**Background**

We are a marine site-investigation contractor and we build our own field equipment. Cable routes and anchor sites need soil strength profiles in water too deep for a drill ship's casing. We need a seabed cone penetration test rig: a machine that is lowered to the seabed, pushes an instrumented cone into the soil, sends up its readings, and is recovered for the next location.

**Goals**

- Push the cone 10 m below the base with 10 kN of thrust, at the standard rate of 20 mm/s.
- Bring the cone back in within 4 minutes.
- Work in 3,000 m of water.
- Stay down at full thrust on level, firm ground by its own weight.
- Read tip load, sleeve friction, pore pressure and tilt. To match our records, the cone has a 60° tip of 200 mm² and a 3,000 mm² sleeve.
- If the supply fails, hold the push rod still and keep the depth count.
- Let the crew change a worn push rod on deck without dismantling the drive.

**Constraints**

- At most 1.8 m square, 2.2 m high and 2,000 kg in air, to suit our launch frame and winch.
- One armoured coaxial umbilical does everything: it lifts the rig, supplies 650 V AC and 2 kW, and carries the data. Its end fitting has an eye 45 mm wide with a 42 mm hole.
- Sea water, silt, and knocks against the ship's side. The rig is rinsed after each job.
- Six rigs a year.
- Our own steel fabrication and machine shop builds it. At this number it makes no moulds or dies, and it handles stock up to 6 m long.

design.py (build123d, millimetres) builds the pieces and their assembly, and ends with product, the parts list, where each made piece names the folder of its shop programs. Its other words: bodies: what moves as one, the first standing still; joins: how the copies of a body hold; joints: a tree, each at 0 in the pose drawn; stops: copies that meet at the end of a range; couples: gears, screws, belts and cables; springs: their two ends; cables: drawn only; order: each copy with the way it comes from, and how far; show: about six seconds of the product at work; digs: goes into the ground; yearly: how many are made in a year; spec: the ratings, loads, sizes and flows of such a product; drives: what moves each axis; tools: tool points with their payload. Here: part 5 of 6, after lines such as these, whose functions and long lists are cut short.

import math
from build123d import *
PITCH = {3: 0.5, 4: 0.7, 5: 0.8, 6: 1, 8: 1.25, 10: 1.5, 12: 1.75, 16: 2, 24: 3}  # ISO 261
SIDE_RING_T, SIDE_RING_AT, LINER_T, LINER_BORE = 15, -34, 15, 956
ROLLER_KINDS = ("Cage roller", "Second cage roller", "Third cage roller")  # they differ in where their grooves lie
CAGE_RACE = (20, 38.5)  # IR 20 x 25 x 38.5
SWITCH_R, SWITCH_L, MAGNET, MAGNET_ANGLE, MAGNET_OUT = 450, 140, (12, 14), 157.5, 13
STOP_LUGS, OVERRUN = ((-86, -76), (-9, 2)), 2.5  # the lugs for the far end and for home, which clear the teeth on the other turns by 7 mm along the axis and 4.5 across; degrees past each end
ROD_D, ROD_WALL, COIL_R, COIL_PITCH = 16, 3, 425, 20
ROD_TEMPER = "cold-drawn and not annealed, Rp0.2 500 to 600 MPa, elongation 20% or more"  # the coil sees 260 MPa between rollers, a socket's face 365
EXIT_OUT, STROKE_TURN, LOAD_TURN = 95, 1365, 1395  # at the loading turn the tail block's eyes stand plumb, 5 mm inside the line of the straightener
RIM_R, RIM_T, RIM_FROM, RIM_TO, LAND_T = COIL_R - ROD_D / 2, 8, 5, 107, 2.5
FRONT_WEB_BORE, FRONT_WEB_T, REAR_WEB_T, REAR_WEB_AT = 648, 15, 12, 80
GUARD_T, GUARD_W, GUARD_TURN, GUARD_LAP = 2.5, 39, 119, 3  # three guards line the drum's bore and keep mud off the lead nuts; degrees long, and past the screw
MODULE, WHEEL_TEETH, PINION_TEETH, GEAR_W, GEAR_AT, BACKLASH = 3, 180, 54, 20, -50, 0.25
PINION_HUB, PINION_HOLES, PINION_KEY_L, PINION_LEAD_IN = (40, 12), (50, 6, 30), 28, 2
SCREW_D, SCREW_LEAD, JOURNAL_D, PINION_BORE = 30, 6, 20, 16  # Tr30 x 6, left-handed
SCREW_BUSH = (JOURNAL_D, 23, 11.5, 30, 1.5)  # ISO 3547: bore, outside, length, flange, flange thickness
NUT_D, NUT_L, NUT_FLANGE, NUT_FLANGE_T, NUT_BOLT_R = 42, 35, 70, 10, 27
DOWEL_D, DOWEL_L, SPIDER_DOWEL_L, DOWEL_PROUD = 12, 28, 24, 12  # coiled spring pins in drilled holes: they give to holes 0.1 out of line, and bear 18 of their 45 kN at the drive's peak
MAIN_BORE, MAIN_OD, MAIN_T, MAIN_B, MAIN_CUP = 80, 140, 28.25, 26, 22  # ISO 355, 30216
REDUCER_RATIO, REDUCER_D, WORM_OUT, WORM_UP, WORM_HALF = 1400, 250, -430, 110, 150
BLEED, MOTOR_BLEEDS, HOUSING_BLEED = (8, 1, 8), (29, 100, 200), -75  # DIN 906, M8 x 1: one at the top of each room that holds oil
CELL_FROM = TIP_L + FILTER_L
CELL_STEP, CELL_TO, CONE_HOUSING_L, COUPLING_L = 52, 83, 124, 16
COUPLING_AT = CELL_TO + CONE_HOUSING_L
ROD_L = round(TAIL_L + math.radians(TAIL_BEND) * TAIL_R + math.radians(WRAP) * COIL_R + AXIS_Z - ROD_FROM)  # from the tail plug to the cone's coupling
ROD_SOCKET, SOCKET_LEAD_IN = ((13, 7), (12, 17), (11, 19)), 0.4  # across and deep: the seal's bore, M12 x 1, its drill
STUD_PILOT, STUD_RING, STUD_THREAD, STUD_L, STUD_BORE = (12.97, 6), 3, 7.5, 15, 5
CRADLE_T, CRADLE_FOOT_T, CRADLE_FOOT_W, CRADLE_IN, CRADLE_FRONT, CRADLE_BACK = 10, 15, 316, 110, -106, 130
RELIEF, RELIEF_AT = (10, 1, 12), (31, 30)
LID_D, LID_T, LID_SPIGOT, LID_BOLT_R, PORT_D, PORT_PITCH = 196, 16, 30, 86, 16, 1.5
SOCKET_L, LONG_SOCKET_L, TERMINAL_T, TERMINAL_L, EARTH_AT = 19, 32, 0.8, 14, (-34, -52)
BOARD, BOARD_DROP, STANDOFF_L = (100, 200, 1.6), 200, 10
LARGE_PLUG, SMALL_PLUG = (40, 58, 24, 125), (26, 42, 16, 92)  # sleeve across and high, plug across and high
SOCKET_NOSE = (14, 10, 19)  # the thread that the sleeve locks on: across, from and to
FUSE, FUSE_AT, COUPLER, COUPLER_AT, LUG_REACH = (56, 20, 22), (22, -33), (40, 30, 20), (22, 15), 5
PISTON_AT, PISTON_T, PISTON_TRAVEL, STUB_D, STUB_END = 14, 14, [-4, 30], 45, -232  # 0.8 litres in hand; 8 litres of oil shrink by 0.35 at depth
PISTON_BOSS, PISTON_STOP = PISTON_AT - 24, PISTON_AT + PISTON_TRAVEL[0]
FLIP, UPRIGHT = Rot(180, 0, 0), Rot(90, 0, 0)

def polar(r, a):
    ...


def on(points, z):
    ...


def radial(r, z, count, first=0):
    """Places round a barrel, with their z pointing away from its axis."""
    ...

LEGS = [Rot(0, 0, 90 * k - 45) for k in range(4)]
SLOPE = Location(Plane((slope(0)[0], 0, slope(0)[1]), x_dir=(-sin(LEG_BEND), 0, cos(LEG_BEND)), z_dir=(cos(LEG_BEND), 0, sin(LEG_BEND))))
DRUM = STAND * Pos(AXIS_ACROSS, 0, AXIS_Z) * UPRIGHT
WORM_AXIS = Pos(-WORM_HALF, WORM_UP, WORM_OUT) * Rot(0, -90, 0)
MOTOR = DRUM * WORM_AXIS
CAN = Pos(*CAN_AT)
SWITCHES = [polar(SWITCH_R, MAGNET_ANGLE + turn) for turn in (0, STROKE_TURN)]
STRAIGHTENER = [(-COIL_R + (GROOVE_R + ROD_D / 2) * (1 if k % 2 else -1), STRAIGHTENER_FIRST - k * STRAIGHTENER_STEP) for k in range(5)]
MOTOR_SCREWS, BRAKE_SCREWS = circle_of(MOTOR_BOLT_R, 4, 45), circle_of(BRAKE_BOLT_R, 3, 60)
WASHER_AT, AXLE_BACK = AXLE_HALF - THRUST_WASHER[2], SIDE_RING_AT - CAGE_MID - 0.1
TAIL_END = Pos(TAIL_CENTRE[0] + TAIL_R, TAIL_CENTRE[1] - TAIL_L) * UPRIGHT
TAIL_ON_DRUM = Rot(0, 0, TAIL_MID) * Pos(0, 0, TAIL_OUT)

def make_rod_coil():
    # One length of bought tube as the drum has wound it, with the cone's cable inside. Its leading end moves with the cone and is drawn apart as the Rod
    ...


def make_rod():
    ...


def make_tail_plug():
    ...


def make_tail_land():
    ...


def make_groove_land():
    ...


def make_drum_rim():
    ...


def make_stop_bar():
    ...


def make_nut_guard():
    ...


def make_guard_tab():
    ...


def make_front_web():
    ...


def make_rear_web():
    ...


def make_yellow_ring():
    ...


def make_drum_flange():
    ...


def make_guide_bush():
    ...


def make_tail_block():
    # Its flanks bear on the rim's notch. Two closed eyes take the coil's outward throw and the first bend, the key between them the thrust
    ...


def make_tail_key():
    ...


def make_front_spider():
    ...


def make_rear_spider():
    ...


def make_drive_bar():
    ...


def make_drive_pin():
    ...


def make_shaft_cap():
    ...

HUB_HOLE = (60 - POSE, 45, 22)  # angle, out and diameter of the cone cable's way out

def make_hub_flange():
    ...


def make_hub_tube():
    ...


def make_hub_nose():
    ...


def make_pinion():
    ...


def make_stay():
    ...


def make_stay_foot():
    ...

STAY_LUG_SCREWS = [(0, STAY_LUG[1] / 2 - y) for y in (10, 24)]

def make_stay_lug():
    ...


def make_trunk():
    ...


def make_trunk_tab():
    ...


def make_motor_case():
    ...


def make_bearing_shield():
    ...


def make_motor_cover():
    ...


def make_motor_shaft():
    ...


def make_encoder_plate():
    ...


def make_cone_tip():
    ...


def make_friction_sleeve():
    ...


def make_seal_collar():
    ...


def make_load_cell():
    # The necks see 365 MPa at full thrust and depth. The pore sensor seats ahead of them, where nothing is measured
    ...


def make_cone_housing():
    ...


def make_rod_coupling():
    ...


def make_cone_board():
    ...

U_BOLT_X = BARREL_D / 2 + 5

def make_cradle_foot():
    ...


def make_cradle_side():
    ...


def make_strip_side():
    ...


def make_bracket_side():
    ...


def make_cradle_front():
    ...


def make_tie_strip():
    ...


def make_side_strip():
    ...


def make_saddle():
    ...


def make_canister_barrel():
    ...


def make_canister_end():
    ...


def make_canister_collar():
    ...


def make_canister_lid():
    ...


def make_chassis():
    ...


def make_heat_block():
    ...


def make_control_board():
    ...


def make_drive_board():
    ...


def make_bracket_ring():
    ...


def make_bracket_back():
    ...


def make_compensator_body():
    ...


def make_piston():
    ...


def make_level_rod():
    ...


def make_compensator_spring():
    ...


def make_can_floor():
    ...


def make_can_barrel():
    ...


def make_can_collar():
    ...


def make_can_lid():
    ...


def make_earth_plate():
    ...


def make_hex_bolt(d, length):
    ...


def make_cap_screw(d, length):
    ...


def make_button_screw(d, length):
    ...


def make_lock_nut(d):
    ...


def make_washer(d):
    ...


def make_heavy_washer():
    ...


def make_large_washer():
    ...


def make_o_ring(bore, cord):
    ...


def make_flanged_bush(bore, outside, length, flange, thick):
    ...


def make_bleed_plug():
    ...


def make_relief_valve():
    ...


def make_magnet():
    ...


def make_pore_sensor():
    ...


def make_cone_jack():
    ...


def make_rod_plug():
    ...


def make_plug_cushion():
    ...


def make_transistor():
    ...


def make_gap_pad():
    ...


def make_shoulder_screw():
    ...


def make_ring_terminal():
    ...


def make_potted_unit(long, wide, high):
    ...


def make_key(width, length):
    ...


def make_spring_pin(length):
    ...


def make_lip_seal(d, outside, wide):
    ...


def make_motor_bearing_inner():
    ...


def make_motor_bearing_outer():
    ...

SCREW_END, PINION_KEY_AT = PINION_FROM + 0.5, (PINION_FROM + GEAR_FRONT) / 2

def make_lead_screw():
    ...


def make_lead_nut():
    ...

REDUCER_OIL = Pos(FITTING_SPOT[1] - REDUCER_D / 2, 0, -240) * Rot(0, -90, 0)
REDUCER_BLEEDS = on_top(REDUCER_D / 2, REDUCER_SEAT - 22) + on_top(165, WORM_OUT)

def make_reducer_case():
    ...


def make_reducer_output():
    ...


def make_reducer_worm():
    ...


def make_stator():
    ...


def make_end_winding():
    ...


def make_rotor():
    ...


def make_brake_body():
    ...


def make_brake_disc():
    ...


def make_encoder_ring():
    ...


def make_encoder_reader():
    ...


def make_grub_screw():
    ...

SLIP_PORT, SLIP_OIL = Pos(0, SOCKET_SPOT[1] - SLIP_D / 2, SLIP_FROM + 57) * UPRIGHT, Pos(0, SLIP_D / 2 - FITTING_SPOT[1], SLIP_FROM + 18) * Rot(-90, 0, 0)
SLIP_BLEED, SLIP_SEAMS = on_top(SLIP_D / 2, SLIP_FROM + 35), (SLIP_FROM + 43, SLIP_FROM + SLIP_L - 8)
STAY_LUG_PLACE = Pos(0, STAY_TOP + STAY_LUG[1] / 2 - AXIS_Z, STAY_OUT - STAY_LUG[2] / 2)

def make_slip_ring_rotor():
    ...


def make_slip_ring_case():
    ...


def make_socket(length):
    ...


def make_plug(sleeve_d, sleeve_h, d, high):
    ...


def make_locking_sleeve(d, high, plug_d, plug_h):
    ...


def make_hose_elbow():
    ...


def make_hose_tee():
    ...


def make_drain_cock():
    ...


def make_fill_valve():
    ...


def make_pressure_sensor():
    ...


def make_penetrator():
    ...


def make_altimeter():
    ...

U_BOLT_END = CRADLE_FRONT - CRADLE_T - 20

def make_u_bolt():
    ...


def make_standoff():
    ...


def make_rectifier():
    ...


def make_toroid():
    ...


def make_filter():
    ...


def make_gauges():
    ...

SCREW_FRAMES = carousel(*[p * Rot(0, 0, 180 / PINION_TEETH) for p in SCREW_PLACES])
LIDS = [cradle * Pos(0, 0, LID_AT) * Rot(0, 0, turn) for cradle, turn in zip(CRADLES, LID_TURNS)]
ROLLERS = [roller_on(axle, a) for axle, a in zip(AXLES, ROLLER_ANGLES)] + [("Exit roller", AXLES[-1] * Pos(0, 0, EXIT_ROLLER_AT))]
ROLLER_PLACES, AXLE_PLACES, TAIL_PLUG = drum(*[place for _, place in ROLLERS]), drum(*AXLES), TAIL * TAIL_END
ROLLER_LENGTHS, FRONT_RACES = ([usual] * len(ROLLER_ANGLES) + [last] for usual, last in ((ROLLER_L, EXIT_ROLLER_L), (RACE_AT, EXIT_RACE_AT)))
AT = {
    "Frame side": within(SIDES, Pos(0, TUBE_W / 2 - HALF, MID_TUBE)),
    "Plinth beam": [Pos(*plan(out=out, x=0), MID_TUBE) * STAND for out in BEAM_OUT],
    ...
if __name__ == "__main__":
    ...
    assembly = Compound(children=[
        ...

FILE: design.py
        *(AT["Reducer case"] * make_reducer_case()),  # Reducer case
        *(AT["Reducer output"] * make_reducer_output()),  # Reducer output
        *(AT["Reducer worm"] * make_reducer_worm()),  # Reducer worm
        *(AT["Reducer screw"] * make_cap_screw(12, 35)),  # Reducer screw
        *(AT["Bleed plug"] * make_bleed_plug()),  # Bleed plug
        *(AT["Motor case"] * make_motor_case()),  # Motor case
        *(AT["Motor shaft"] * make_motor_shaft()),  # Motor shaft
        *(AT["Bearing shield"] * make_bearing_shield()),  # Bearing shield
        *(AT["Motor cover"] * make_motor_cover()),  # Motor cover
        *(AT["Motor seal"] * make_lip_seal(20, 35, 7)),  # Motor seal
        *(AT["Motor screw"] * make_cap_screw(8, 30)),  # Motor screw
        *(AT["Case screw"] * make_cap_screw(5, 16)),  # Case screw
        *(AT["Stator"] * make_stator()),  # Stator
        *(AT["End winding"] * make_end_winding()),  # End winding
        *(AT["Rotor"] * make_rotor()),  # Rotor
        *(AT["Motor bearing inner"] * make_motor_bearing_inner()),  # Motor bearing inner
        *(AT["Motor bearing outer"] * make_motor_bearing_outer()),  # Motor bearing outer
        *(AT["Shield O-ring"] * make_o_ring(110, 3)),  # Shield O-ring
        *(AT["Pilot O-ring"] * make_o_ring(105, 3)),  # Pilot O-ring
        *(AT["Earth terminal"] * make_ring_terminal()),  # Earth terminal
        *(AT["Earth screw"] * make_cap_screw(4, 6)),  # Earth screw
        *(AT["Output key"] * make_key(6, 32)),  # Output key
        *(AT["Brake key"] * make_key(5, 16)),  # Brake key
        *(AT["Brake body"] * make_brake_body()),  # Brake body
        *(AT["Brake disc"] * make_brake_disc()),  # Brake disc
        *(AT["Brake screw"] * make_cap_screw(4, 50)),  # Brake screw
        *(AT["Encoder plate"] * make_encoder_plate()),  # Encoder plate
        *(AT["Encoder ring"] * make_encoder_ring()),  # Encoder ring
        *(AT["Encoder reader"] * make_encoder_reader()),  # Encoder reader
        *(AT["Reader screw"] * make_cap_screw(3, 10)),  # Reader screw
        *(AT["Encoder set screw"] * make_grub_screw()),  # Encoder set screw
        *(AT["Drum rim"] * make_drum_rim()),  # Drum rim
        *(AT["Tail land"] * make_tail_land()),  # Tail land
        *(AT["Groove land"] * make_groove_land()),  # Groove land
        *(AT["Rod coil"] * make_rod_coil()),  # Rod coil
        *(AT["Tail block"] * make_tail_block()),  # Tail block
        *(AT["Tail screw"] * make_cap_screw(8, 30)),  # Tail screw
        *(AT["Tail key"] * make_tail_key()),  # Tail key
        *(AT["Key screw"] * make_cap_screw(6, 20)),  # Key screw
        *(AT["Tail plug"] * make_tail_plug()),  # Tail plug
        *(AT["Stop bar"] * make_stop_bar()),  # Stop bar
        *(AT["Magnet"] * make_magnet()),  # Magnet
        *(AT["Penetrator"] * make_penetrator()),  # Penetrator
        *(AT["Penetrator O-ring"] * make_o_ring(9.5, 1.5)),  # Penetrator O-ring
        *(AT["Front web"] * make_front_web()),  # Front web
        *(AT["Rear web"] * make_rear_web()),  # Rear web
        *(AT["Guide bush"] * make_guide_bush()),  # Guide bush
        *(AT["Nut guard"] * make_nut_guard()),  # Nut guard
        *(AT["Guard tab"] * make_guard_tab()),  # Guard tab
        *(AT["Guard screw"] * make_cap_screw(5, 12)),  # Guard screw
        *(AT["Yellow ring"] * make_yellow_ring()),  # Yellow ring
        *(AT["Drum flange"] * make_drum_flange()),  # Drum flange
        *(AT["Drum washer"] * make_washer(10)),  # Drum washer
        *(AT["Drum bolt"] * make_hex_bolt(10, 35)),  # Drum bolt
        *(AT["Lead nut"] * make_lead_nut()),  # Lead nut
        *(AT["Lead nut screw"] * make_shoulder_screw()),  # Lead nut screw
        *(AT["Lead screw"] * make_lead_screw()),  # Lead screw
        *(AT["Pinion"] * make_pinion()),  # Pinion
        *(AT["Pinion key"] * make_key(5, PINION_KEY_L)),  # Pinion key
        *(AT["Pinion washer"] * make_large_washer()),  # Pinion washer
        *(AT["Pinion screw"] * make_hex_bolt(6, 12)),  # Pinion screw
        *(AT["Rear spider"] * make_rear_spider()),  # Rear spider
        *(AT["Front spider"] * make_front_spider()),  # Front spider
        *(AT["Rear screw bush"] * make_flanged_bush(*SCREW_BUSH)),  # Rear screw bush
        *(AT["Front screw bush"] * make_flanged_bush(*SCREW_BUSH)),  # Front screw bush
        *(AT["Drive bar"] * make_drive_bar()),  # Drive bar
        *(AT["Bar washer"] * make_heavy_washer()),  # Bar washer
        *(AT["Bar bolt"] * make_hex_bolt(12, 25)),  # Bar bolt
        *(AT["Shaft cap"] * make_shaft_cap()),  # Shaft cap
        *(AT["Cap screw"] * make_cap_screw(6, 16)),  # Cap screw
        *(AT["Hub flange"] * make_hub_flange()),  # Hub flange
        *(AT["Hub tube"] * make_hub_tube()),  # Hub tube
        *(AT["Hub nose"] * make_hub_nose()),  # Hub nose
        *(AT["Spider washer"] * make_washer(10)),  # Spider washer
        *(AT["Spider screw"] * make_hex_bolt(10, 30)),  # Spider screw
        *(AT["Hub screw"] * make_cap_screw(10, 30)),  # Hub screw
        *(AT["Nose screw"] * make_button_screw(6, 25)),  # Nose screw
        *(AT["Hub dowel"] * make_spring_pin(DOWEL_L)),  # Hub dowel
        *(AT["Spider dowel"] * make_spring_pin(SPIDER_DOWEL_L)),  # Spider dowel
        *(AT["Drive pin"] * make_drive_pin()),  # Drive pin
        *(AT["Hub grommet"] * make_flanged_bush(15, HUB_HOLE[2], 13, 28, 2)),  # Hub grommet
        *(AT["Slip ring rotor"] * make_slip_ring_rotor()),  # Slip ring rotor
        *(AT["Slip ring case"] * make_slip_ring_case()),  # Slip ring case
        *(AT["Slip ring screw"] * make_cap_screw(5, 20)),  # Slip ring screw
        *(AT["Stay foot"] * make_stay_foot()),  # Stay foot
        *(AT["Stay"] * make_stay()),  # Stay
        *(AT["Stay lug"] * make_stay_lug()),  # Stay lug
        *(AT["Stay screw"] * make_hex_bolt(6, 12)),  # Stay screw
        *(AT["Trunk"] * make_trunk()),  # Trunk
        *(AT["Trunk tab"] * make_trunk_tab()),  # Trunk tab
        *(AT["Trunk screw"] * make_hex_bolt(6, 12)),  # Trunk screw
        *(AT["Rod"] * make_rod()),  # Rod
        *(AT["Rod coupling"] * make_rod_coupling()),  # Rod coupling
        *(AT["Cone housing"] * make_cone_housing()),  # Cone housing
        *(AT["Load cell"] * make_load_cell()),  # Load cell
        *(AT["Friction sleeve"] * make_friction_sleeve()),  # Friction sleeve
        *(AT["Seal collar"] * make_seal_collar()),  # Seal collar
        *(AT["Collar O-ring"] * make_o_ring(7.2, 1)),  # Collar O-ring
        *(AT["Cone tip"] * make_cone_tip()),  # Cone tip
        *(AT["Filter"] * make_filter()),  # Filter
        *(AT["Strain gauges"] * make_gauges()),  # Strain gauges
        *(AT["Pore pressure sensor"] * make_pore_sensor()),  # Pore pressure sensor
        *(AT["Sensor O-ring"] * make_o_ring(2.3, 1)),  # Sensor O-ring
        *(AT["Sleeve front O-ring"] * make_o_ring(11, 1.5)),  # Sleeve front O-ring
        *(AT["Sleeve rear O-ring"] * make_o_ring(11, 1.5)),  # Sleeve rear O-ring
        *(AT["Cone O-ring"] * make_o_ring(10, 1.5)),  # Cone O-ring
        *(AT["Cone board"] * make_cone_board()),  # Cone board
        *(AT["Cone jack"] * make_cone_jack()),  # Cone jack
        *(AT["Rod plug"] * make_rod_plug()),  # Rod plug
        *(AT["Plug cushion"] * make_plug_cushion()),  # Plug cushion
        *(AT["Cradle foot"] * make_cradle_foot()),  # Cradle foot
        *(AT["Cradle side"] * make_cradle_side()),  # Cradle side
        *(AT["Strip side"] * make_strip_side()),  # Strip side
        *(AT["Bracket side"] * make_bracket_side()),  # Bracket side
        *(AT["Side strip"] * make_side_strip()),  # Side strip
        *(AT["Side strip screw"] * make_button_screw(6, 12)),  # Side strip screw
        *(AT["Cradle front"] * make_cradle_front()),  # Cradle front
        *(AT["Cradle washer"] * make_washer(8)),  # Cradle washer
        *(AT["Bracket washer"] * make_washer(8)),  # Bracket washer
        *(AT["U-bolt washer"] * make_washer(10)),  # U-bolt washer
        *(AT["Cradle bolt"] * make_hex_bolt(8, 25)),  # Cradle bolt
        *(AT["Bracket bolt"] * make_hex_bolt(8, 20)),  # Bracket bolt
        *(AT["U-bolt nut"] * make_lock_nut(10)),  # U-bolt nut
        *(AT["Tie strip"] * make_tie_strip()),  # Tie strip
        *(AT["Tie screw"] * make_button_screw(6, 12)),  # Tie screw
        *(AT["Saddle"] * make_saddle()),  # Saddle
        *(AT["U-bolt"] * make_u_bolt()),  # U-bolt
        *(AT["Canister end"] * make_canister_end()),  # Canister end
        *(AT["Canister barrel"] * make_canister_barrel()),  # Canister barrel
        *(AT["Canister collar"] * make_canister_collar()),  # Canister collar
        *(AT["Canister lid"] * make_canister_lid()),  # Canister lid
        *(AT["Lid O-ring"] * make_o_ring(134, 4)),  # Lid O-ring
        *(AT["Lid screw"] * make_cap_screw(6, 20)),  # Lid screw
        *(AT["Relief valve"] * make_relief_valve()),  # Relief valve
        *(AT["Chassis"] * make_chassis()),  # Chassis
        *(AT["Chassis screw"] * make_cap_screw(5, 12)),  # Chassis screw
        *(AT["Standoff"] * make_standoff()),  # Standoff
        *(AT["Board screw"] * make_cap_screw(3, 6)),  # Board screw
        *(AT["Control board"] * make_control_board()),  # Control board
        *(AT["Drive board"] * make_drive_board()),  # Drive board
        *(AT["Rectifier"] * make_rectifier()),  # Rectifier
        *(AT["Rectifier screw"] * make_cap_screw(4, 16)),  # Rectifier screw
        *(AT["Transistor"] * make_transistor()),  # Transistor
        *(AT["Transistor screw"] * make_button_screw(3, 10)),  # Transistor screw
        *(AT["Heat block"] * make_heat_block()),  # Heat block
        *(AT["Gap pad"] * make_gap_pad()),  # Gap pad
        *(AT["Heat block screw"] * make_cap_screw(4, 10)),  # Heat block screw
        *(AT["Bracket ring"] * make_bracket_ring()),  # Bracket ring
        *(AT["Bracket back"] * make_bracket_back()),  # Bracket back
        *(AT["Compensator body"] * make_compensator_body()),  # Compensator body
        *(AT["Piston"] * make_piston()),  # Piston
        *(AT["Level rod"] * make_level_rod()),  # Level rod
        *(AT["Can floor"] * make_can_floor()),  # Can floor
        *(AT["Can barrel"] * make_can_barrel()),  # Can barrel
        *(AT["Can collar"] * make_can_collar()),  # Can collar
        *(AT["Can lid"] * make_can_lid()),  # Can lid
        *(AT["Earth plate"] * make_earth_plate()),  # Earth plate
        *(AT["Drain cock"] * make_drain_cock()),  # Drain cock
        *(AT["Compensator spring"] * make_compensator_spring()),  # Compensator spring
        *(AT["Piston O-ring"] * make_o_ring(179, 3)),  # Piston O-ring
        *(AT["Throat O-ring"] * make_o_ring(179, 3)),  # Throat O-ring
        *(AT["Barrel O-ring"] * make_o_ring(195, 3)),  # Barrel O-ring
        *(AT["Can foot screw"] * make_cap_screw(5, 20)),  # Can foot screw
        *(AT["Can floor screw"] * make_cap_screw(5, 30)),  # Can floor screw
        *(AT["Can barrel screw"] * make_cap_screw(5, 25)),  # Can barrel screw
        *(AT["Can collar screw"] * make_cap_screw(5, 20)),  # Can collar screw
        *(AT["Can lid screw"] * make_cap_screw(5, 25)),  # Can lid screw
        *(AT["Transformer"] * make_toroid()),  # Transformer
        *(AT["Transformer bolt"] * make_hex_bolt(10, 180)),  # Transformer bolt
        *(AT["Fuse holder"] * make_potted_unit(*FUSE)),  # Fuse holder
        *(AT["Line coupler"] * make_potted_unit(*COUPLER)),  # Line coupler
        *(AT["Unit screw"] * make_cap_screw(4, 20)),  # Unit screw
        *(AT["Hose tee"] * make_hose_tee()),  # Hose tee
        *(AT["Fill valve"] * make_fill_valve()),  # Fill valve
        *(AT["Hose elbow"] * make_hose_elbow()),  # Hose elbow
        *(AT["Altimeter"] * make_altimeter()),  # Altimeter
        *(AT["Altimeter screw"] * make_cap_screw(5, 20)),  # Altimeter screw
        *(AT["Depth sensor"] * make_pressure_sensor()),  # Depth sensor
        *(AT["Power socket"] * make_socket(SOCKET_L)),  # Power socket
        *(AT["Long socket"] * make_socket(LONG_SOCKET_L)),  # Long socket
        *(AT["Power plug"] * make_plug(*LARGE_PLUG)),  # Power plug
        *(AT["Power sleeve"] * make_locking_sleeve(*LARGE_PLUG)),  # Power sleeve
        *(AT["Signal socket"] * make_socket(SOCKET_L)),  # Signal socket
        *(AT["Signal plug"] * make_plug(*SMALL_PLUG)),  # Signal plug
        *(AT["Signal sleeve"] * make_locking_sleeve(*SMALL_PLUG)),  # Signal sleeve
    ])

# ---- The product

def copies(*names):
    """All copies of the pieces named; a name with its number stands for that copy alone."""
    return [c for name in names for c in ([f"{name}-{k + 1}" for k in range(len(AT[name]))] if name in AT else [name])]


def some(name, *numbers):
    return [f"{name}-{k}" for k in numbers]


def place_of(copy):
    name, number = copy.rsplit("-", 1)
    return AT[name][int(number) - 1]


def point(place, *at):
    return [round(v, 3) for v in (place * Pos(*at)).position] if at else [round(v, 3) for v in place.position]


def way(place, *along):
    return [round(v, 6) for v in (place * Pos(*(along or (0, 0, 1)))).position - place.position]


def thread(d, start, end, male=False, pitch=None):
    return {"male": male, "d": d, "pitch": pitch or PITCH[d], "from": list(start), "to": list(end)}


def tapped(places, d, depth, pitch=None):
    return [thread(d, point(p), point(p, 0, 0, -depth), pitch=pitch) for p in places]


def stud(d, length, pitch=None):
    return [thread(d, (0, 0, 0), (0, 0, -length), True, pitch)]


def socket_thread(place):
    return thread(12, point(place, 0, 0, -ROD_SOCKET[0][1]), point(place, 0, 0, -ROD_SOCKET[1][1]), pitch=1)


def stud_thread(z, way):
    return thread(12, (0, 0, z + way * STUD_L), (0, 0, z + way * STUD_THREAD), True, 1)


def nose_thread(male):
    d, low, high = SOCKET_NOSE
    return thread(d, (0, 0, high), (0, 0, low), male, PORT_PITCH)


def bought(name, finish, grams, material="stainless steel 316", threads=None):
    return {"bought": name, "finish": finish, "material": material, "grams": grams, **({"threads": threads} if threads else {})}


STAINLESS, STEEL, ACETAL, BRONZE = "stainless steel 316", "structural steel S355", "acetal (POM)", "phosphor bronze"
HARD = "stainless steel 420"
BLASTED, BRIGHT, YELLOW = "stainless steel", "polished stainless steel", "#f0c814"
# Cut edges of plate are broken 0.3 by hand before it is blasted or painted; they are drawn square
MADE = {
    (STEEL, YELLOW + " paint"): ("Frame side", "Plinth beam", "Cross beam", "Pad beam", "Pad side", "Deck plate", "Plinth", "Stay pad", "Edge band", "Ballast", "Long cheek", "Short cheek", "Fender pad",
                                 "Cradle foot", "Cradle side", "Strip side", "Bracket side", "Cradle front", "Bracket ring", "Bracket back"),
    (STAINLESS, BLASTED): ("Leg", "Leg strip", "Slope strip", "Foot tab", "Rail tab", "Roof tab", "Head fin", "Head wing", "Leg pad", "Head plate", "Lug pad", "Lug cheek", "Lug sleeve", "Rail", "Rail end",
                           "Back plate", "Gusset", "Tall gusset", "Gusset foot", "Gusset flange", "Bridge", "Rear ring", "Side ring", "Front ring", "Post",
                           "Straightener back", "Straightener front", "Bearing housing", "Fixed wheel", "Seal cover", "Motor case", "Motor shaft", "Bearing shield",
                           "Motor cover", "Encoder plate", "Drum rim", "Tail land", "Groove land", "Front web", "Rear web", "Drum flange", "Rear spider", "Front spider", "Nut guard", "Drive pin",
                           "Stay foot", "Stay", "Stay lug", "Trunk", "Trunk tab", "Tie strip", "Side strip", "Hub flange", "Hub tube", "Canister end", "Stop bar", "Stop tooth", "Earth plate"),
    (STAINLESS, BRIGHT): ("Band", "Guard tab", "Shaft cap", "Hub nose", "Canister barrel", "Canister collar", "Canister lid"),
    (HARD, BRIGHT): ("Drive bar",),
    (HARD, BLASTED): ("Main shaft", "Spacer", "Cage axle", "Exit axle", *ROLLER_KINDS, "Exit roller", "Roller sleeve", "Straightener roller", "Tail block", "Tail key", "Tail plug",
                      "Rod coupling", "Cone housing", "Load cell", "Friction sleeve", "Seal collar", "Cone tip"),
    ("stainless spring steel 301", BLASTED): ("Compensator spring",),
    ("aluminium 5052-H32", "aluminium"): ("Chassis", "Heat block"),
    (BRONZE, "bronze"): ("Pinion", "Exit collar"),
    (ACETAL, YELLOW + " plastic"): ("Yellow ring", "Band liner"),
    (ACETAL, "black plastic"): ("Compensator body", "Piston", "Can floor", "Can barrel", "Can collar", "Can lid", "Saddle", "Exit shoe"),
    (ACETAL, "white plastic"): ("Level rod", "Guide tube", "Guide bush"),
    ("rubber EPDM", "black rubber"): ("Base fender",),
    ("FR4", "green plastic"): ("Control board", "Drive board", "Cone board"),
}
PLANNED = {
    "Side ring": tapped(on(SWITCHES, SIDE_RING_T), 12, SIDE_RING_T, 1),
    "Cone tip": [thread(6, (0, 0, CELL_FROM + 8), (0, 0, CELL_FROM + 1.6), True)],
    "Load cell": [thread(6, (0, 0, CELL_FROM), (0, 0, CELL_FROM + 9)), stud_thread(CELL_TO, 1)],
    "Cone housing": [socket_thread(Pos(0, 0, CELL_TO) * FLIP), socket_thread(Pos(0, 0, COUPLING_AT))],
    "Rod coupling": [stud_thread(COUPLING_AT, -1), stud_thread(COUPLING_AT + COUPLING_L, 1)],
    "Tail plug": [stud_thread(0, -1)],
    "Piston": tapped([Pos(0, 0, PISTON_BOSS) * FLIP], 10, 25),
    "Level rod": [thread(10, (0, 0, PISTON_BOSS + 23), (0, 0, PISTON_BOSS + 3), True)],
}
ORDERED = {name: {"compound": "NBR, 90 Shore A"} for name in ("Lid O-ring", "Sleeve front O-ring", "Sleeve rear O-ring")}
STANDARD = {  # screws, nuts and washers are A4 stainless, and go in with thread locker unless they have a lock nut; O-rings are NBR
    "ISO7040 M10": ["U-bolt nut"], "ISO7040 M12": ["Sleeve nut", "Head nut"], "ISO7040 M16": ["Cheek nut", "Rail nut", "Bridge nut"], "ISO7040 M24": ["Lug nut"],
    "ISO10642 M6x16": ["Band front screw"], "ISO10642 M8x45": ["Wheel screw"],
    "ISO4017 M6x12": ["Anode bolt", "Pinion screw", "Stay screw", "Trunk screw"], "ISO4017 M8x20": ["Bracket bolt"], "ISO4017 M8x25": ["Cradle bolt"],
    "ISO4017 M8x35": ["Side ring screw"], "ISO4017 M10x25": ["Ring bolt"], "ISO4017 M10x30": ["Spider screw"], "ISO4017 M10x35": ["Shoe bolt", "Drum bolt"], "ISO4017 M10x180": ["Transformer bolt"],
    "ISO4017 M12x25": ["Foot bolt", "Bar bolt"], "ISO4017 M12x30": ["Post bolt"], "ISO4017 M12x45": ["Head bolt"], "ISO4017 M12x80": ["Sleeve bolt"], "ISO4017 M16x40": ["Cheek bolt", "Rail bolt"],
    "ISO4017 M16x35": ["Bridge screw"], "ISO4017 M16x60": ["Bridge bolt"], "ISO4017 M24x130": ["Lug bolt"], "ISO4026 M3x5": ["Encoder set screw"], "ISO4762 M3x6": ["Board screw"], "ISO4762 M3x10": ["Reader screw"],
    "ISO4762 M4x6": ["Earth screw"], "ISO4762 M4x10": ["Heat block screw"], "ISO4762 M4x16": ["Rectifier screw"], "ISO4762 M4x20": ["Unit screw"], "ISO4762 M4x50": ["Brake screw"], "ISO4762 M5x12": ["Chassis screw", "Guard screw"],
    "ISO4762 M5x16": ["Case screw"], "ISO4762 M5x20": ["Slip ring screw", "Can foot screw", "Can collar screw", "Altimeter screw"],
    "ISO4762 M5x25": ["Guide screw", "Can barrel screw", "Can lid screw"], "ISO4762 M5x30": ["Can floor screw"], "ISO4762 M6x16": ["Cap screw"], "ISO4762 M6x20": ["Lid screw", "Key screw"],
    "ISO4762 M6x40": ["Band rear screw"], "ISO4762 M8x30": ["Motor screw", "Tail screw"], "ISO4762 M10x30": ["Hub screw"], "ISO4762 M12x25 A4-80": ["Spacer screw"],
    "ISO4762 M12x35": ["Housing screw", "Reducer screw"], "ISO7089 M8": ["Cradle washer", "Bracket washer"],
    "ISO7089 M10": ["Ring washer", "Drum washer", "Spider washer", "U-bolt washer"], "ISO7089 M12": ["Head washer"], "ISO7089 M16": ["Cheek washer", "Rail washer", "Bridge washer"],
    "ISO7089 M24": ["Lug washer"], "ISO7380 M3x10": ["Transistor screw"], "ISO7380 M6x12": ["Side strip screw", "Tie screw"], "ISO7380 M6x25": ["Nose screw"],
    "ORING 2.3x1": ["Sensor O-ring"], "ORING 7.2x1": ["Collar O-ring"], "ORING 9.5x1.5": ["Penetrator O-ring"], "ORING 10x1.5": ["Cone O-ring"],
    "ORING 11x1.5": ["Sleeve front O-ring", "Sleeve rear O-ring"], "ORING 105x3": ["Pilot O-ring"], "ORING 110x3": ["Shield O-ring"], "ORING 134x4": ["Lid O-ring"], "ORING 135x3": ["Cover O-ring"],
    "ORING 155x3": ["Housing O-ring"], "ORING 179x3": ["Piston O-ring", "Throat O-ring"], "ORING 195x3": ["Barrel O-ring"],
}
REDUCER, SERVO = "worm and planetary reducer 1400:1, 7100 N m, hollow output splined JIS D 2001 75x28x2.5", "frameless brushless motor 115 x 50, 8.2 N m at 20 A, 85 V, with Hall sensors"
BRAKE, ENCODER = "spring-applied brake 4 N m, 24 V 20 W, runs in oil", "absolute multi-turn magnetic encoder, counts without supply or battery, 5 V, RS-485"
SLIP_RING, LEAD_SCREW = "subsea slip ring, 8 ways, oil-filled, with spot-faced ports", "lead screw Tr30x6 left-hand, ends machined, with its bronze flange nut"
MAIN_BEARING, BALL_BEARING = "taper roller bearing 30216, 80 x 140 x 28.25", "deep groove ball bearing 6204, 20 x 47 x 14"
POWER, SIGNAL = "8 ways, 25 A, 700 V", "8 ways, 5 A"
TUBING = (f"seamless coiled tubing {ROD_D} x {ROD_WALL}, one length of {ROD_L} mm, {ROD_TEMPER}; "
          f"both ends reamed {ROD_SOCKET[0][0]} x {ROD_SOCKET[0][1]} deep and tapped M12x1 to {ROD_SOCKET[1][1]} deep by the supplier")
UNITS = {
    "Grating": bought("forge-welded bar grating to BS 4592: bearing bars 25 x 5 at 41, cross rods 6 at 100; cut to shape, painted with the base", YELLOW + " paint", 6100, "mild steel S235"),
    "Rod coil": bought(TUBING, BLASTED, 10200, threads=[socket_thread(TAIL_ON_DRUM * TAIL_END)]),
    "Rod": bought(TUBING, BLASTED, 540, threads=[socket_thread(FLIP)]),
    "Base fender bolt": bought("hex flange bolt M10 x 30, A4, DIN 6921", BLASTED, 33, threads=stud(10, 30)),
    "Leg fender bolt": bought("hex flange bolt M8 x 25, A4, DIN 6921", BLASTED, 17, threads=stud(8, 25)),
    "Leg fender": bought("rubber D fender 68 x 68, 1.57 m, supplied curved and drilled", "black rubber", 6000, "rubber EPDM"),
    **{name: bought("heavy washer 13 x 30 x 6, A4, DIN 7349", BLASTED, 27) for name in ("Bar washer", "Spacer washer")},
    **{f"{name} dowel": bought(f"coiled spring pin {DOWEL_D} x {length}, heavy duty, stainless, ISO 8748", BLASTED, round(0.58 * length))
       for name, length in (("Bridge", DOWEL_L), ("Hub", DOWEL_L), ("Spider", SPIDER_DOWEL_L))},
    "Compression limiter": bought("compression limiter for M6, 6.6 x 8.8 x 15.5, A4", BLASTED, 3.3),
    "Lead nut screw": bought("shoulder screw 8 x 10, M6, A4, ISO 7379", BLASTED, 11, threads=[thread(6, (0, 0, -NUT_FLANGE_T), (0, 0, -NUT_FLANGE_T - 11), True)]),
    "Bleed plug": bought("taper screw plug DIN 906 M8x1, A4, hexagon socket 4", BLASTED, 2.5, threads=stud(BLEED[0], BLEED[2], BLEED[1])),
    "Drain cock": bought("angle drain cock with cap, M8x1 taper, A4", BRIGHT, 25, threads=stud(BLEED[0], BLEED[2], BLEED[1])),
    "Relief valve": bought("housing relief valve 0.7 bar, M10x1, with O-ring, shut to 600 bar outside", BRIGHT, 13, threads=stud(RELIEF[0], RELIEF[2], RELIEF[1])),
    "Magnet": bought("actuating magnet in a sealed stainless case, M8", BLASTED, 13, threads=stud(8, RIM_T)),
    "Hub grommet": bought("rubber cable bush for a 22 mm hole", "black rubber", 4, "rubber EPDM"),
    "Earth terminal": bought("crimp ring terminal M4", "tin", 1, "copper"),
    "Fuse holder": bought("potted fuse holder with fuse, 4 A slow, 1000 V", "black plastic", 45, "epoxy"),
    "Line coupler": bought("potted power-line data coupler, 1000 V", "black plastic", 45, "epoxy"),
    "Pinion washer": bought("large washer 6.4 x 24 x 2, A4", BLASTED, 7),
    "U-bolt": bought("U-bolt M10 for a 190 mm pipe, A4", BLASTED, 360, threads=[thread(10, (s * U_BOLT_X, U_BOLT_END, 0), (s * U_BOLT_X, CRADLE_FRONT, 0), True) for s in (-1, 1)]),
    "Standoff": bought("hexagon standoff M3 x 10, male and female", "brass", 2, "brass", stud(3, 6) + tapped([Pos(0, 0, STANDOFF_L)], 3, 7)),
    "Output key": bought("parallel key 6 x 6 x 32, DIN 6885 A", "steel", 9, "steel"),
    "Brake key": bought("parallel key 5 x 5 x 16, DIN 6885 A", "steel", 3, "steel"),
    "Pinion key": bought("parallel key 5 x 5 x 28, DIN 6885 A, A4", BLASTED, 5),
    "Shaft nut": bought("self-locking shaft nut KM16, M80x2", "steel", 400, "steel", [thread(MAIN_BORE, (0, 0, 0), (0, 0, 15), pitch=2)]),
    "Switch nut": bought("hex lock nut M12x1, A4", BLASTED, 8, threads=tapped([Pos(0, 0, 6)], 12, 6, 1)),
    "Anode": bought("bolt-on zinc anode 2.4 kg", "zinc", 2400, "zinc"),
    "Cage needles": bought("stainless needle bearing HK2524 2RS, 25 x 32 x 24, sealed at both ends, filled with solid lubricant for life", "steel", 47, "stainless bearing steel"),
    "Cage race": bought("stainless inner ring IR 20 x 25 x 38.5", "steel", 53, "stainless bearing steel"),
    "Thrust washer": bought("polymer thrust washer 20 x 36 x 1.5, for running in sea water", "dark grey plastic", 1.5, "polymer"),
    **{f"{side} screw bush": bought("flanged polymer bush 20 x 23 x 11.5", "dark grey plastic", 3, "polymer") for side in ("Rear", "Front")},
    "Straightener bush": bought("fibre-wound composite bush 22 x 25 x 25, for running in sea water", "dark grey plastic", 5, "polymer"),
    "Scraper": bought("press-in rod scraper 16 x 24 x 7, NBR", "black rubber", 2, "rubber NBR"),
    "Main seal": bought("shaft seal 100 x 120 x 12, NBR", "black rubber", 60, "rubber NBR"),
    "Motor seal": bought("shaft seal 20 x 35 x 7, NBR", "black rubber", 8, "rubber NBR"),

    "Main cup": bought(MAIN_BEARING, "steel", 528, "bearing steel"), "Main cone": bought(MAIN_BEARING, "steel", 1072, "bearing steel"),
    "Motor bearing inner": bought(BALL_BEARING, "steel", 35, "bearing steel"), "Motor bearing outer": bought(BALL_BEARING, "steel", 70, "bearing steel"),
    "Reducer case": bought(REDUCER, "dark grey paint", 50000, "ductile iron", tapped([WORM_AXIS * p for p in on(MOTOR_SCREWS, 0)], 8, 18) + tapped([REDUCER_OIL], 10, LONG_SOCKET_L + 3, 1) + tapped(REDUCER_BLEEDS, BLEED[0], BLEED[2] + 3, BLEED[1])),
    "Reducer output": bought(REDUCER, "steel", 13000, "steel"), "Reducer worm": bought(REDUCER, "steel", 2500, "steel"),
    "Stator": bought(SERVO, "dark grey paint", 1500, "electrical steel"), "End winding": bought(SERVO, "copper", 150, "copper"), "Rotor": bought(SERVO, "steel", 600, "steel and magnets"),
    "Brake body": bought(BRAKE, "blackened steel", 850, "steel"), "Brake disc": bought(BRAKE, "steel", 100, "steel"),
    "Encoder ring": bought(ENCODER, "steel", 60, "steel", tapped(radial(11, 14, 1), 3, 5)), "Encoder reader": bought(ENCODER, "black plastic", 25, "plastic"),
    "Lead screw": bought(LEAD_SCREW, BLASTED, 1250, threads=tapped([Pos(0, 0, SCREW_END) * FLIP], 6, 14)), "Lead nut": bought(LEAD_SCREW, "bronze", 440, "bronze"),
    "Slip ring rotor": bought(SLIP_RING, BRIGHT, 1000),
    "Slip ring case": bought(SLIP_RING, BRIGHT, 1600, threads=tapped([STAY_LUG_PLACE * p for p in on(STAY_LUG_SCREWS, 0)], 6, 9) + tapped([SLIP_PORT], PORT_D, SOCKET_L + 3, PORT_PITCH) + tapped([SLIP_OIL], 10, 15, 1)
                             + tapped(SLIP_BLEED, BLEED[0], BLEED[2] + 3, BLEED[1])),
    "Reed switch": bought("subsea reed switch M12x1 x 140, normally closed, with moulded lead", BLASTED, 110, threads=stud(12, SWITCH_L, 1)),
    "Penetrator": bought("moulded cable penetrator M8, with a 14 mm in-line plug on its lead", "black plastic", 20, threads=stud(8, 8)),
    "Cone jack": bought("coaxial jack 3.5 mm, 4 poles, board-edge", "brass", 5, "brass"), "Rod plug": bought("coaxial plug 3.5 mm, 4 poles", "brass", 3, "brass"),
    "Plug cushion": bought("silicone rubber spacer 9 x 5 x 4.5, 70 Shore A", "grey rubber", 0.3, "silicone"),
    "Transistor": bought("MOSFET IRFP4668, 200 V, TO-247, with insulating pad", "black plastic", 6, "epoxy"),
    "Gap pad": bought("thermal gap pad 100 x 20 x 2.3, self-adhesive, with a slip film", "grey rubber", 12, "silicone"),
    "Altimeter": bought("subsea altimeter 500 kHz, 12 V, 3000 m", "black plastic", 1300, "titanium", tapped([Pos(0, 0, 100)], PORT_D, SOCKET_L + 3, PORT_PITCH)),
    "Depth sensor": bought("pressure sensor 400 bar, M16x1.5", BLASTED, 100, threads=stud(PORT_D, SOCKET_L, PORT_PITCH)),
    "Filter": bought("sintered filter ring 16 x 10 x 3", "white plastic", 0.3, "polyethylene"),
    "Strain gauges": {**bought("foil strain gauge bridge, 350 ohm", "#b8742a plastic", 0.1, "polyimide"), "flexible": True},
    "Pore pressure sensor": bought("miniature pressure sensor 350 bar, full bridge, 4 x 12", BLASTED, 1),
    "Rectifier": bought("bridge rectifier GBPC5006, 50 A", "black plastic", 18, "epoxy"),
    "Transformer": bought("toroidal transformer 650 V to 60 V, 1 kVA, with thermal fuse, for use in oil", "#7a4a22 plastic", 8500, "copper and steel"),
    "Hose elbow": bought("swept hose elbow M10x1, with O-ring, to a barbed 8 mm tail", BRIGHT, 30, threads=stud(10, 12, 1)),
    "Hose tee": bought("bulkhead hose fitting M10x1 x 32, with O-ring, to two barbed 8 mm tails", BRIGHT, 48, threads=stud(10, LONG_SOCKET_L, 1)),
    "Fill valve": bought("oil fill and relief valve 0.5 bar, M16x1.5", BRIGHT, 300, threads=stud(PORT_D, LONG_SOCKET_L, PORT_PITCH)),
    **{f"{kind} socket": bought(f"subsea bulkhead socket M16x1.5 x {length}, with O-ring, {name}", "brass", 40, "brass", stud(PORT_D, length, PORT_PITCH) + [nose_thread(True)])
       for kind, name, length in (("Power", POWER, SOCKET_L), ("Long", POWER, LONG_SOCKET_L), ("Signal", SIGNAL, SOCKET_L))},
    **{f"{kind} plug": bought(f"subsea cable plug with locking sleeve, {name}", "black rubber", grams, "neoprene") for kind, name, grams in (("Power", POWER, 70), ("Signal", SIGNAL, 25))},
    **{f"{kind} sleeve": bought(f"subsea cable plug with locking sleeve, {name}", "#d8201c plastic", grams, "acetal", [nose_thread(False)]) for kind, name, grams in (("Power", POWER, 60), ("Signal", SIGNAL, 20))},
}


def joined(how, parents, *names):
    """Each copy of the pieces named is joined to its share of the parents, in their order."""
    parents = copies(parents) if isinstance(parents, str) else parents
    return [[c, parents[k * len(parents) // len(copies(name))], how] for name in names for k, c in enumerate(copies(name))]


ROLLER_COPIES = [f"{kind}-{[other for other, _ in ROLLERS[:k + 1]].count(kind)}" for k, (kind, _) in enumerate(ROLLERS)]
JOINS = [
    *[[f"Frame side-{k + 1}", f"Frame side-{(k + 1) % 4 + 1}", "weld"] for k in range(4)],
    *joined("weld", "Frame side-1", "Cross beam", "Deck plate", "Edge band", "Ballast-1"), *joined("weld", "Deck plate", "Ballast"), *joined("weld", "Frame side-2", "Plinth beam", "Edge band"),
    *joined("weld", "Frame side-4", "Plinth beam", "Deck plate", "Plinth"), *joined("weld", "Plinth beam-1", "Cross beam", "Pad side", "Plinth", "Edge band", "Deck plate"),
    *joined("weld", "Plinth beam-2", "Plinth"), *joined("weld", "Plinth", "Ballast-2"), *joined("weld", "Cross beam", "Deck plate", "Stay pad", "Pad beam", "Edge band"), *joined("weld", "Pad side", "Pad beam", "Stay pad"), *joined("weld", "Edge band", "Grating"),
    *joined("weld", some("Frame side", 1, 3), "Long cheek"), *joined("weld", some("Frame side", 2, 4), "Short cheek"), *joined("weld", "Frame side", "Fender pad"),
    *joined("weld", "Leg", "Leg strip", "Slope strip", "Foot tab", "Rail tab", "Roof tab", "Head fin", "Head wing"), *joined("weld", "Head fin", "Head wing", "Leg pad"),
    *joined("weld", "Head plate", "Lug pad"), *joined("weld", "Lug pad", "Lug cheek"), *joined("weld", "Rail", "Rail end"),
    *joined("weld", "Back plate", "Tall gusset"), *joined("weld", "Back plate", *some("Gusset", 1, 2, 4, 5, 6, 7)), *joined("weld", "Gusset-3", "Gusset flange"),
    *joined("weld", [*some("Gusset", 1, 2, 3), "Tall gusset-1", *some("Gusset", 4, 5, 6, 7)], "Gusset foot"),
    *joined("press", ROLLER_COPIES, "Cage needles"), *joined("glue", "Side ring", "Cage axle", "Exit axle"), *joined("weld", "Side ring", "Stop tooth"),
    *joined("press", "Straightener roller", "Straightener bush"), *joined("press", "Guide tube", "Scraper"), *joined("press", "Bridge", "Bridge dowel"),
    *joined("press", ["Back plate-1", "Bearing housing-1"], "Bridge dowel"), *joined("press", "Hub flange", "Hub dowel", "Spider dowel"),
    *joined("press", "Rear spider", "Rear screw bush", "Spider dowel"), *joined("press", "Front spider", "Front screw bush"),
    *joined("press", "Seal cover", "Main seal"), *joined("press", "Motor case", "Motor seal"),
    *joined("press", "Bearing housing", "Main cup"), *joined("press", "Main shaft", "Main cone"), *joined("press", "Motor shaft", "Motor bearing inner"),
    *joined("glue", "Motor case", "Stator"), *joined("glue", "Motor shaft", "Rotor"),
    *joined("weld", "Drum rim", "Front web", "Rear web", "Tail land", "Groove land"), *joined("weld", "Rear web", "Stop bar"),
    *joined("press", "Main shaft", "Hub dowel"), *joined("glue", "Front spider", "Drive pin"), *joined("press", "Hub tube", "Hub grommet"),
    *joined("weld", "Hub tube", "Hub flange", "Hub nose"), *joined("weld", "Stay", "Stay foot", "Stay lug"), *joined("weld", "Trunk", "Trunk tab"),
    *joined("glue", "Load cell", "Strain gauges", "Cone board"), *joined("glue", "Cone board", "Cone jack"), *joined("glue", "Plug cushion", "Rod coupling", "Rod plug"),
    *joined("solder", "Drive board", "Transistor"), *joined("glue", "Heat block", "Gap pad"),
    *joined("weld", "Cradle foot", "Cradle side", "Cradle front"), *joined("weld", "Cradle front", "Cradle side"),
    *[[side, f"{name}-{k + 1}", "weld"] for k, side in enumerate(copies("Strip side", "Bracket side")) for name in ("Cradle foot", "Cradle front")], *joined("weld", "Bracket back", "Bracket ring"),
    *joined("weld", "Canister barrel", "Canister end", "Canister collar"),
]

OUT, ABOVE, BELOW = way(DRUM), [0, 0, 1], [0, 0, -1]
BACK, MOTOR_WAY, MOTOR_FRONT = way(DRUM, 0, 0, -1), way(MOTOR), way(MOTOR, 0, 0, -1)
CAGE_BODIES, STRAIGHTENER_BODIES = [f"cage roller {k + 1}" for k in range(len(ROLLERS))], [f"straightener roller {k + 1}" for k in range(len(STRAIGHTENER))]
SCREW_BODIES = [f"lead screw {k + 1}" for k in range(3)]
BODIES = {
    "frame": ["Frame side-1"],
    "carousel": copies("Main shaft", "Main cone", "Shaft nut", "Reducer output", "Hub flange", "Hub tube", "Hub nose", "Hub screw", "Spider washer", "Spider screw", "Nose screw", "Rear spider", "Front spider",
                       "Rear screw bush", "Front screw bush", "Drive bar", "Bar washer", "Bar bolt", "Shaft cap", "Cap screw", "Slip ring rotor", "Slip ring screw",
                       "Hub dowel", "Spider dowel", "Drive pin", "Hub grommet"),
    "drum": copies("Drum rim", "Tail land", "Groove land", "Rod coil", "Tail block", "Tail screw", "Tail key", "Key screw", "Tail plug", "Cone O-ring-4", "Penetrator", "Penetrator O-ring",
                   "Magnet", "Stop bar", "Front web", "Rear web", "Guide bush", "Nut guard", "Guard tab", "Guard screw", "Yellow ring", "Drum flange", "Drum washer", "Drum bolt", "Lead nut", "Lead nut screw"),
    "cone": copies("Rod", "Rod coupling", "Cone housing", "Load cell", "Friction sleeve", "Cone tip", "Filter", "Strain gauges", "Pore pressure sensor", "Sleeve front O-ring", "Sleeve rear O-ring",
                   *some("Cone O-ring", 1, 2, 3), "Sensor O-ring", "Seal collar", "Collar O-ring", "Cone board", "Cone jack", "Rod plug", "Plug cushion"),
    "piston": copies("Piston", "Level rod", "Piston O-ring"),
    "rotor": copies("Motor shaft", "Rotor", "Motor bearing inner", "Output key", "Brake key", "Brake disc", "Encoder ring", "Encoder set screw", "Reducer worm"),
    **{body: [f"{name}-{k + 1}" for name in ("Lead screw", "Pinion", "Pinion key", "Pinion washer", "Pinion screw")] for k, body in enumerate(SCREW_BODIES)},
    **{body: [ROLLER_COPIES[k], *some("Cage needles", 2 * k + 1, 2 * k + 2)] for k, body in enumerate(CAGE_BODIES)},
    **{body: [f"Straightener roller-{k + 1}", f"Straightener bush-{k + 1}"] for k, body in enumerate(STRAIGHTENER_BODIES)},
}


def hinge(name, parent, place):
    return {"name": name, "type": "hinge", "on": parent, "moves": name, "at": point(place), "axis": way(place)}


def floating(name, axle, roller, long, race_at):
    """A cage roller turns on its axle, and slides along it between the thrust faces at the outer ends of its races."""
    off = (axle.inverse() * roller).position.Z
    return {**hinge(name, "frame", axle), "type": "turn-slide", "range": [round(end - off, 2) for end in (long / 2 - WASHER_AT, race_at + CAGE_RACE[1] - long / 2)]}


TANGENT = point(DRUM, -COIL_R, 0, EXIT_OUT)
ENDS = (-OVERRUN, LOAD_TURN + OVERRUN)
JOINTS = [
    {"name": "coil", "type": "hinge", "on": "frame", "moves": "carousel", "at": point(DRUM), "axis": OUT, "range": list(ENDS)},
    {"name": "traverse", "type": "slide", "on": "carousel", "moves": "drum", "at": point(DRUM, 0, 0, REAR_WEB_AT), "axis": OUT, "range": [COIL_PITCH * a / 360 for a in ENDS]},
    {"name": "feed", "type": "cord", "on": "frame", "moves": "cone", "at": TANGENT, "axis": BELOW, "range": [COIL_R * math.radians(a) for a in ENDS]},
    hinge("rotor", "frame", MOTOR),
    # The oil holds the piston against its spring; it stands still in the hoses and only swells or shrinks
    {"name": "oil level", "type": "slide", "on": "frame", "moves": "piston", "at": point(CAN, 0, 0, PISTON_AT), "axis": ABOVE, "range": PISTON_TRAVEL, "holds_by": "load"},
    *[hinge(body, "carousel", p) for body, p in zip(SCREW_BODIES, SCREW_FRAMES)],
    *[floating(*roller) for roller in zip(CAGE_BODIES, AXLE_PLACES, ROLLER_PLACES, ROLLER_LENGTHS, FRONT_RACES)],
    *[hinge(body, "frame", p) for body, p in zip(STRAIGHTENER_BODIES, AT["Straightener roller"])],
]
COUPLES = [
    {"follows": "rotor", "drive": "coil", "ratio": REDUCER_RATIO, "between": ["Reducer worm-1", "Reducer output-1"], "unit": True},
    *[{"follows": body, "drive": "coil", "ratio": WHEEL_TEETH / PINION_TEETH, "between": [f"Pinion-{k + 1}", "Fixed wheel-1"]} for k, body in enumerate(SCREW_BODIES)],
    {"follows": "traverse", "drive": SCREW_BODIES[0], "ratio": SCREW_LEAD / 360, "between": ["Lead nut-1", "Lead screw-1"], "left": True, "unit": True},
    {"follows": "feed", "drive": "coil", "ratio": math.radians(COIL_R), "drum": "Rod coil-1"},
]


def first(*names):
    return [{"put": copies(*names)}]


def put(come_from, travel, *names):
    """One step for each name, or for each list of copies."""
    return [{"put": copies(name) if isinstance(name, str) else name, "from": come_from, "travel": travel} for name in names]


def fit(travel, *names, along=(0, 0, 1)):
    """Each copy comes along its own axis; those that come the same way share a step."""
    steps = []
    for name in names:
        ways = {}
        for c in copies(name) if isinstance(name, str) else name:
            ways.setdefault(tuple(v + 0.0 for v in way(place_of(c), *along)), []).append(c)
        steps += [{"put": group, "from": list(w), "travel": travel} for w, group in ways.items()]
    return steps


def singly(travel, *names):
    return fit(travel, *[[c] for c in copies(*names)])


def aside(copy, first, then):
    """Two straight moves, in the directions of the copy's own place and of the frame given."""
    return {"put": [copy], "path": [way(place_of(copy), 0, 0, first), way(*then)]}


def laid(how, *names):
    # "opened": an O-ring is stretched into its groove; "wound": the drum winds its rod on, and gauges are bonded round a neck
    return [{"put": copies(name) if isinstance(name, str) else name, "in_place": how} for name in names]


def group(name, *steps):
    return [{"group": name, "steps": [step for part in steps for step in part]}]


def share(name, k, among):
    """The copies that belong to the k-th of several like groups, from 0."""
    each = len(AT[name]) // among
    return copies(name)[k * each:(k + 1) * each]


def leg_steps(k):
    own = lambda name: share(name, k, 4)
    return group(f"leg {k + 1}", first(*own("Leg")), fit(100, *map(own, ("Leg strip", "Slope strip"))), fit(150, *map(own, ("Foot tab", "Rail tab")), along=(-1, 0, 0)),
                 fit(100, own("Roof tab"), along=(0, 1, 0)), put(way(LEGS[k] * SLOPE, 1, 0, 0), 400, own("Head fin")), fit(200, own("Head wing"), along=(0, 1, 0)), fit(50, own("Leg pad")))


def standing_on(lid, *names):
    return [c for c in copies(*names) if math.dist(point(place_of(c))[:2], point(lid)[:2]) < LID_D / 2]


def canister_steps(k):
    own, board = lambda name: share(name, k, 2), ("Control board", "Drive board")[k]
    return [
        *group(f"lid {k + 1}", first(*own("Canister lid")), laid("opened", own("Lid O-ring")), singly(40, *standing_on(LIDS[k], "Power socket", "Signal socket", "Depth sensor", "Relief valve")),
               put(BELOW, 50, own("Chassis"), own("Chassis screw")), fit(40, *("Heat block", "Gap pad") * k, along=(0, 1, 0)),
               fit(40, *("Heat block screw", "Transistor", "Transistor screw") * k, standing_on(LIDS[k], "Standoff"), board, standing_on(LIDS[k], "Board screw"),
                   *("Rectifier", "Rectifier screw", "Earth terminal-1", "Earth screw-1") * k)),
        *group(f"canister {k + 1}", first(*own("Canister end")), put(ABOVE, 50, own("Canister barrel"), own("Canister collar")), put(ABOVE, 550, f"@lid {k + 1}", own("Lid screw"))),
        *group(f"cradle {k + 1}", first(*own("Cradle foot")), put(ABOVE, 50, own("Cradle side"), ("Strip side", "Bracket side")[k]),
               fit(50, own("Cradle front"), own("Tie strip"), own("Tie screw"), *("Side strip", "Side strip screw") * (1 - k)),
               put(ABOVE, 700, own("Saddle"), f"@canister {k + 1}"), fit(300, own("U-bolt"), along=(0, 1, 0)), fit(40, own("U-bolt washer"), own("U-bolt nut"))),
        *put(ABOVE, 1000, f"@cradle {k + 1}"), *singly(40, *own("Cradle washer"), *own("Cradle bolt")),
    ]


def plugged(kind):
    return [{"put": [plug, f"{kind} sleeve-{k + 1}"], "from": way(place_of(plug)), "travel": 40} for k, plug in enumerate(copies(f"{kind} plug"))]


def roller_steps(k):
    own = lambda name: share(name, k, len(ROLLERS))
    axle, ends = copies("Cage axle", "Exit axle")[k], copies("Thrust washer", "Exit collar")[2 * k:2 * k + 2]
    return group(CAGE_BODIES[k], first(ROLLER_COPIES[k]), fit(30, own("Cage needles")), fit(160, [axle]), fit(80, own("Cage race")), fit(50, ends))


ORDER = [
    # The base is welded and painted
    *first("Frame side-1"), *put(ABOVE, 150, some("Frame side", 2, 4), "Frame side-3", "Plinth beam", "Cross beam", "Pad beam", "Pad side", "Edge band", "Grating", "Ballast-1", "Deck plate", "Plinth", "Stay pad"),
    *put(BELOW, 150, "Ballast-2"),
    *put(ABOVE, 300, "Short cheek", "Long cheek"), *fit(60, "Fender pad", "Base fender"), *fit(120, "Base fender bolt"),
    *group("guide", first("Guide tube"), put(BELOW, 120, "Scraper")), *put(ABOVE, 250, "@guide", "Guide screw", "Altimeter", "Altimeter screw"),
    # The stand, with the main bearing
    *group("stand", first("Back plate"), put(OUT, 60, some("Gusset", 1, 2), "Tall gusset", some("Gusset foot", 1, 2, 4)),
           put(BACK, 60, some("Gusset", 4, 5, 6, 7), some("Gusset foot", 5, 6, 7, 8))),
    *group("bolted gusset", first("Gusset-3"), put(ABOVE, 60, "Gusset flange"), put(BELOW, 60, "Gusset foot-3")),
    *put(ABOVE, 300, "@stand"), *put(OUT, 300, "@bolted gusset"), *fit(60, "Foot bolt", "Anode", "Anode bolt"),
    *group("bridge", first("Bridge"), put(OUT, 40, "Bridge dowel")), *put(BACK, 100, "@bridge"), *fit(80, "Bridge washer", "Bridge bolt", "Bridge nut", "Bridge screw"),
    *group("housing", first("Bearing housing"), laid("opened", "Housing O-ring")), *put(OUT, 150, "@housing", "Housing screw", ["Main cup-1", "Main cone-1"], "Fixed wheel"),
    *group("seal cover", first("Seal cover"), put(OUT, 30, "Main seal"), laid("opened", "Cover O-ring")), *put(OUT, 300, "@seal cover", "Wheel screw"),
    *group("shaft", first("Main shaft"), put(OUT, 40, "Hub dowel")), *put(OUT, 300, "@shaft"),
    *put(BACK, 200, ["Main cup-2", "Main cone-2"], "Shaft nut", copies("Reducer case", "Reducer output", "Reducer worm")), *singly(60, "Reducer screw"),
    # The motor
    *group("motor shaft", first("Motor shaft"), put(MOTOR_WAY, 200, "Rotor", ["Motor bearing inner-2", "Motor bearing outer-2"]), put(MOTOR_FRONT, 100, ["Motor bearing inner-1", "Motor bearing outer-1"]),
           fit(20, "Brake key")),
    *group("shield", first("Bearing shield"), laid("opened", "Shield O-ring")),
    *group("motor cover", first("Motor cover"), singly(40, "Power socket-7", "Signal socket-4")),
    *group("motor", first("Motor case"), put(MOTOR_FRONT, 30, "Motor seal"), put(MOTOR_WAY, 300, copies("Stator", "End winding"), "@motor shaft", "@shield"), fit(30, share("Case screw", 0, 2), "Output key"),
           laid("opened", "Pilot O-ring"), put(MOTOR_WAY, 100, "Earth terminal-2", "Earth screw-2", copies("Brake body", "Brake disc"), "Encoder plate", "Brake screw", "Encoder ring"), fit(60, "Encoder set screw"), put(MOTOR_WAY, 200, "Encoder reader", "Reader screw", "@motor cover"),
           fit(30, share("Case screw", 1, 2))),
    *put(MOTOR_WAY, 200, "@motor"), *fit(60, "Motor screw"), *fit(30, copies("Bleed plug")[:-1]),
    # The cage and the straightener
    *put(OUT, 250, "Rear ring", "Spacer"), *fit(60, "Spacer washer", "Spacer screw"),
    *[step for k in range(len(ROLLERS)) for step in roller_steps(k)],
    *group("cage", first("Side ring"), put(OUT, 200, "Stop tooth", "Reed switch", "Switch nut", "Band liner", "Compression limiter", "Band"), fit(60, "Band rear screw"),
           put(OUT, 200, *["@" + body for body in CAGE_BODIES])),
    *put(OUT, 300, "@cage"), *fit(50, "Side ring screw"),
    *put(OUT, 250, "Post"), *fit(50, some("Post bolt", 1, 2, 3)), *put(OUT, 150, "Straightener back", some("Post bolt", 4, 5, 6), "Roller sleeve"),
    *[step for k in range(len(STRAIGHTENER)) for step in group(f"roller {k + 1}", first(f"Straightener roller-{k + 1}"), put(OUT, 40, f"Straightener bush-{k + 1}")) + put(OUT, 100, f"@roller {k + 1}")],
    *put(OUT, 100, "Straightener front", "Sleeve bolt"), *singly(30, *some("Sleeve nut", 1, 3, 4, 5)), aside("Sleeve nut-2", 30, (DRUM, 100, -170, 0)),
    *group("front ring", first("Front ring"), put(BACK, 30, "Exit shoe"), fit(40, some("Ring washer", 7, 8), "Shoe bolt")),
    *put(OUT, 150, "@front ring", "Band front screw", some("Ring washer", 1, 2, 3, 4, 5, 6), "Ring bolt"),
    # The drum is welded and drilled, and the carousel is built round it
    *group("drum", first("Drum rim"), put(OUT, 100, "Rear web", "Front web"), put(BACK, 120, "Groove land-3", "Groove land-2", "Groove land-1", "Tail land"),
           put(BACK, 150, "Stop bar"), fit(40, "Magnet"),
           put(OUT, 120, "Guide bush"), [{"put": [c], "path": [way(place_of(c), *polar(-10, GUARD_TURN / 2 - GUARD_LAP), 0), way(DRUM, 0, 0, 120)]} for c in copies("Nut guard")],
           fit(40, "Guard tab", along=(-1, 0, 0)), fit(40, "Guard screw"),
           put(OUT, 120, "Yellow ring", "Drum flange", "Drum washer", "Drum bolt"),
           put(BACK, 300, *[[f"Lead screw-{k}", f"Lead nut-{k}"] for k in (1, 2, 3)], "Lead nut screw"), put(OUT, 300, "Drive bar"), put(BACK, 150, "Tail block"), fit(150, "Tail screw")),
    *group("rear spider", first("Rear spider"), put(OUT, 30, "Rear screw bush")), *group("front spider", first("Front spider"), put(BACK, 30, "Front screw bush", "Drive pin")),
    *group("hub", first("Hub flange"), put(OUT, 50, "Hub tube", "Hub nose"), fit(30, "Hub grommet")),
    *group("carousel", first("@drum"), put(BACK, 150, "@rear spider"), put(OUT, 300, "@hub", "Spider washer", "Spider screw"), put(BACK, 40, "Spider dowel"),
           fit(50, share("Bar washer", 1, 2), share("Bar bolt", 1, 2), "Pinion key"), put(BACK, 50, "Pinion", "Pinion washer", "Pinion screw")),
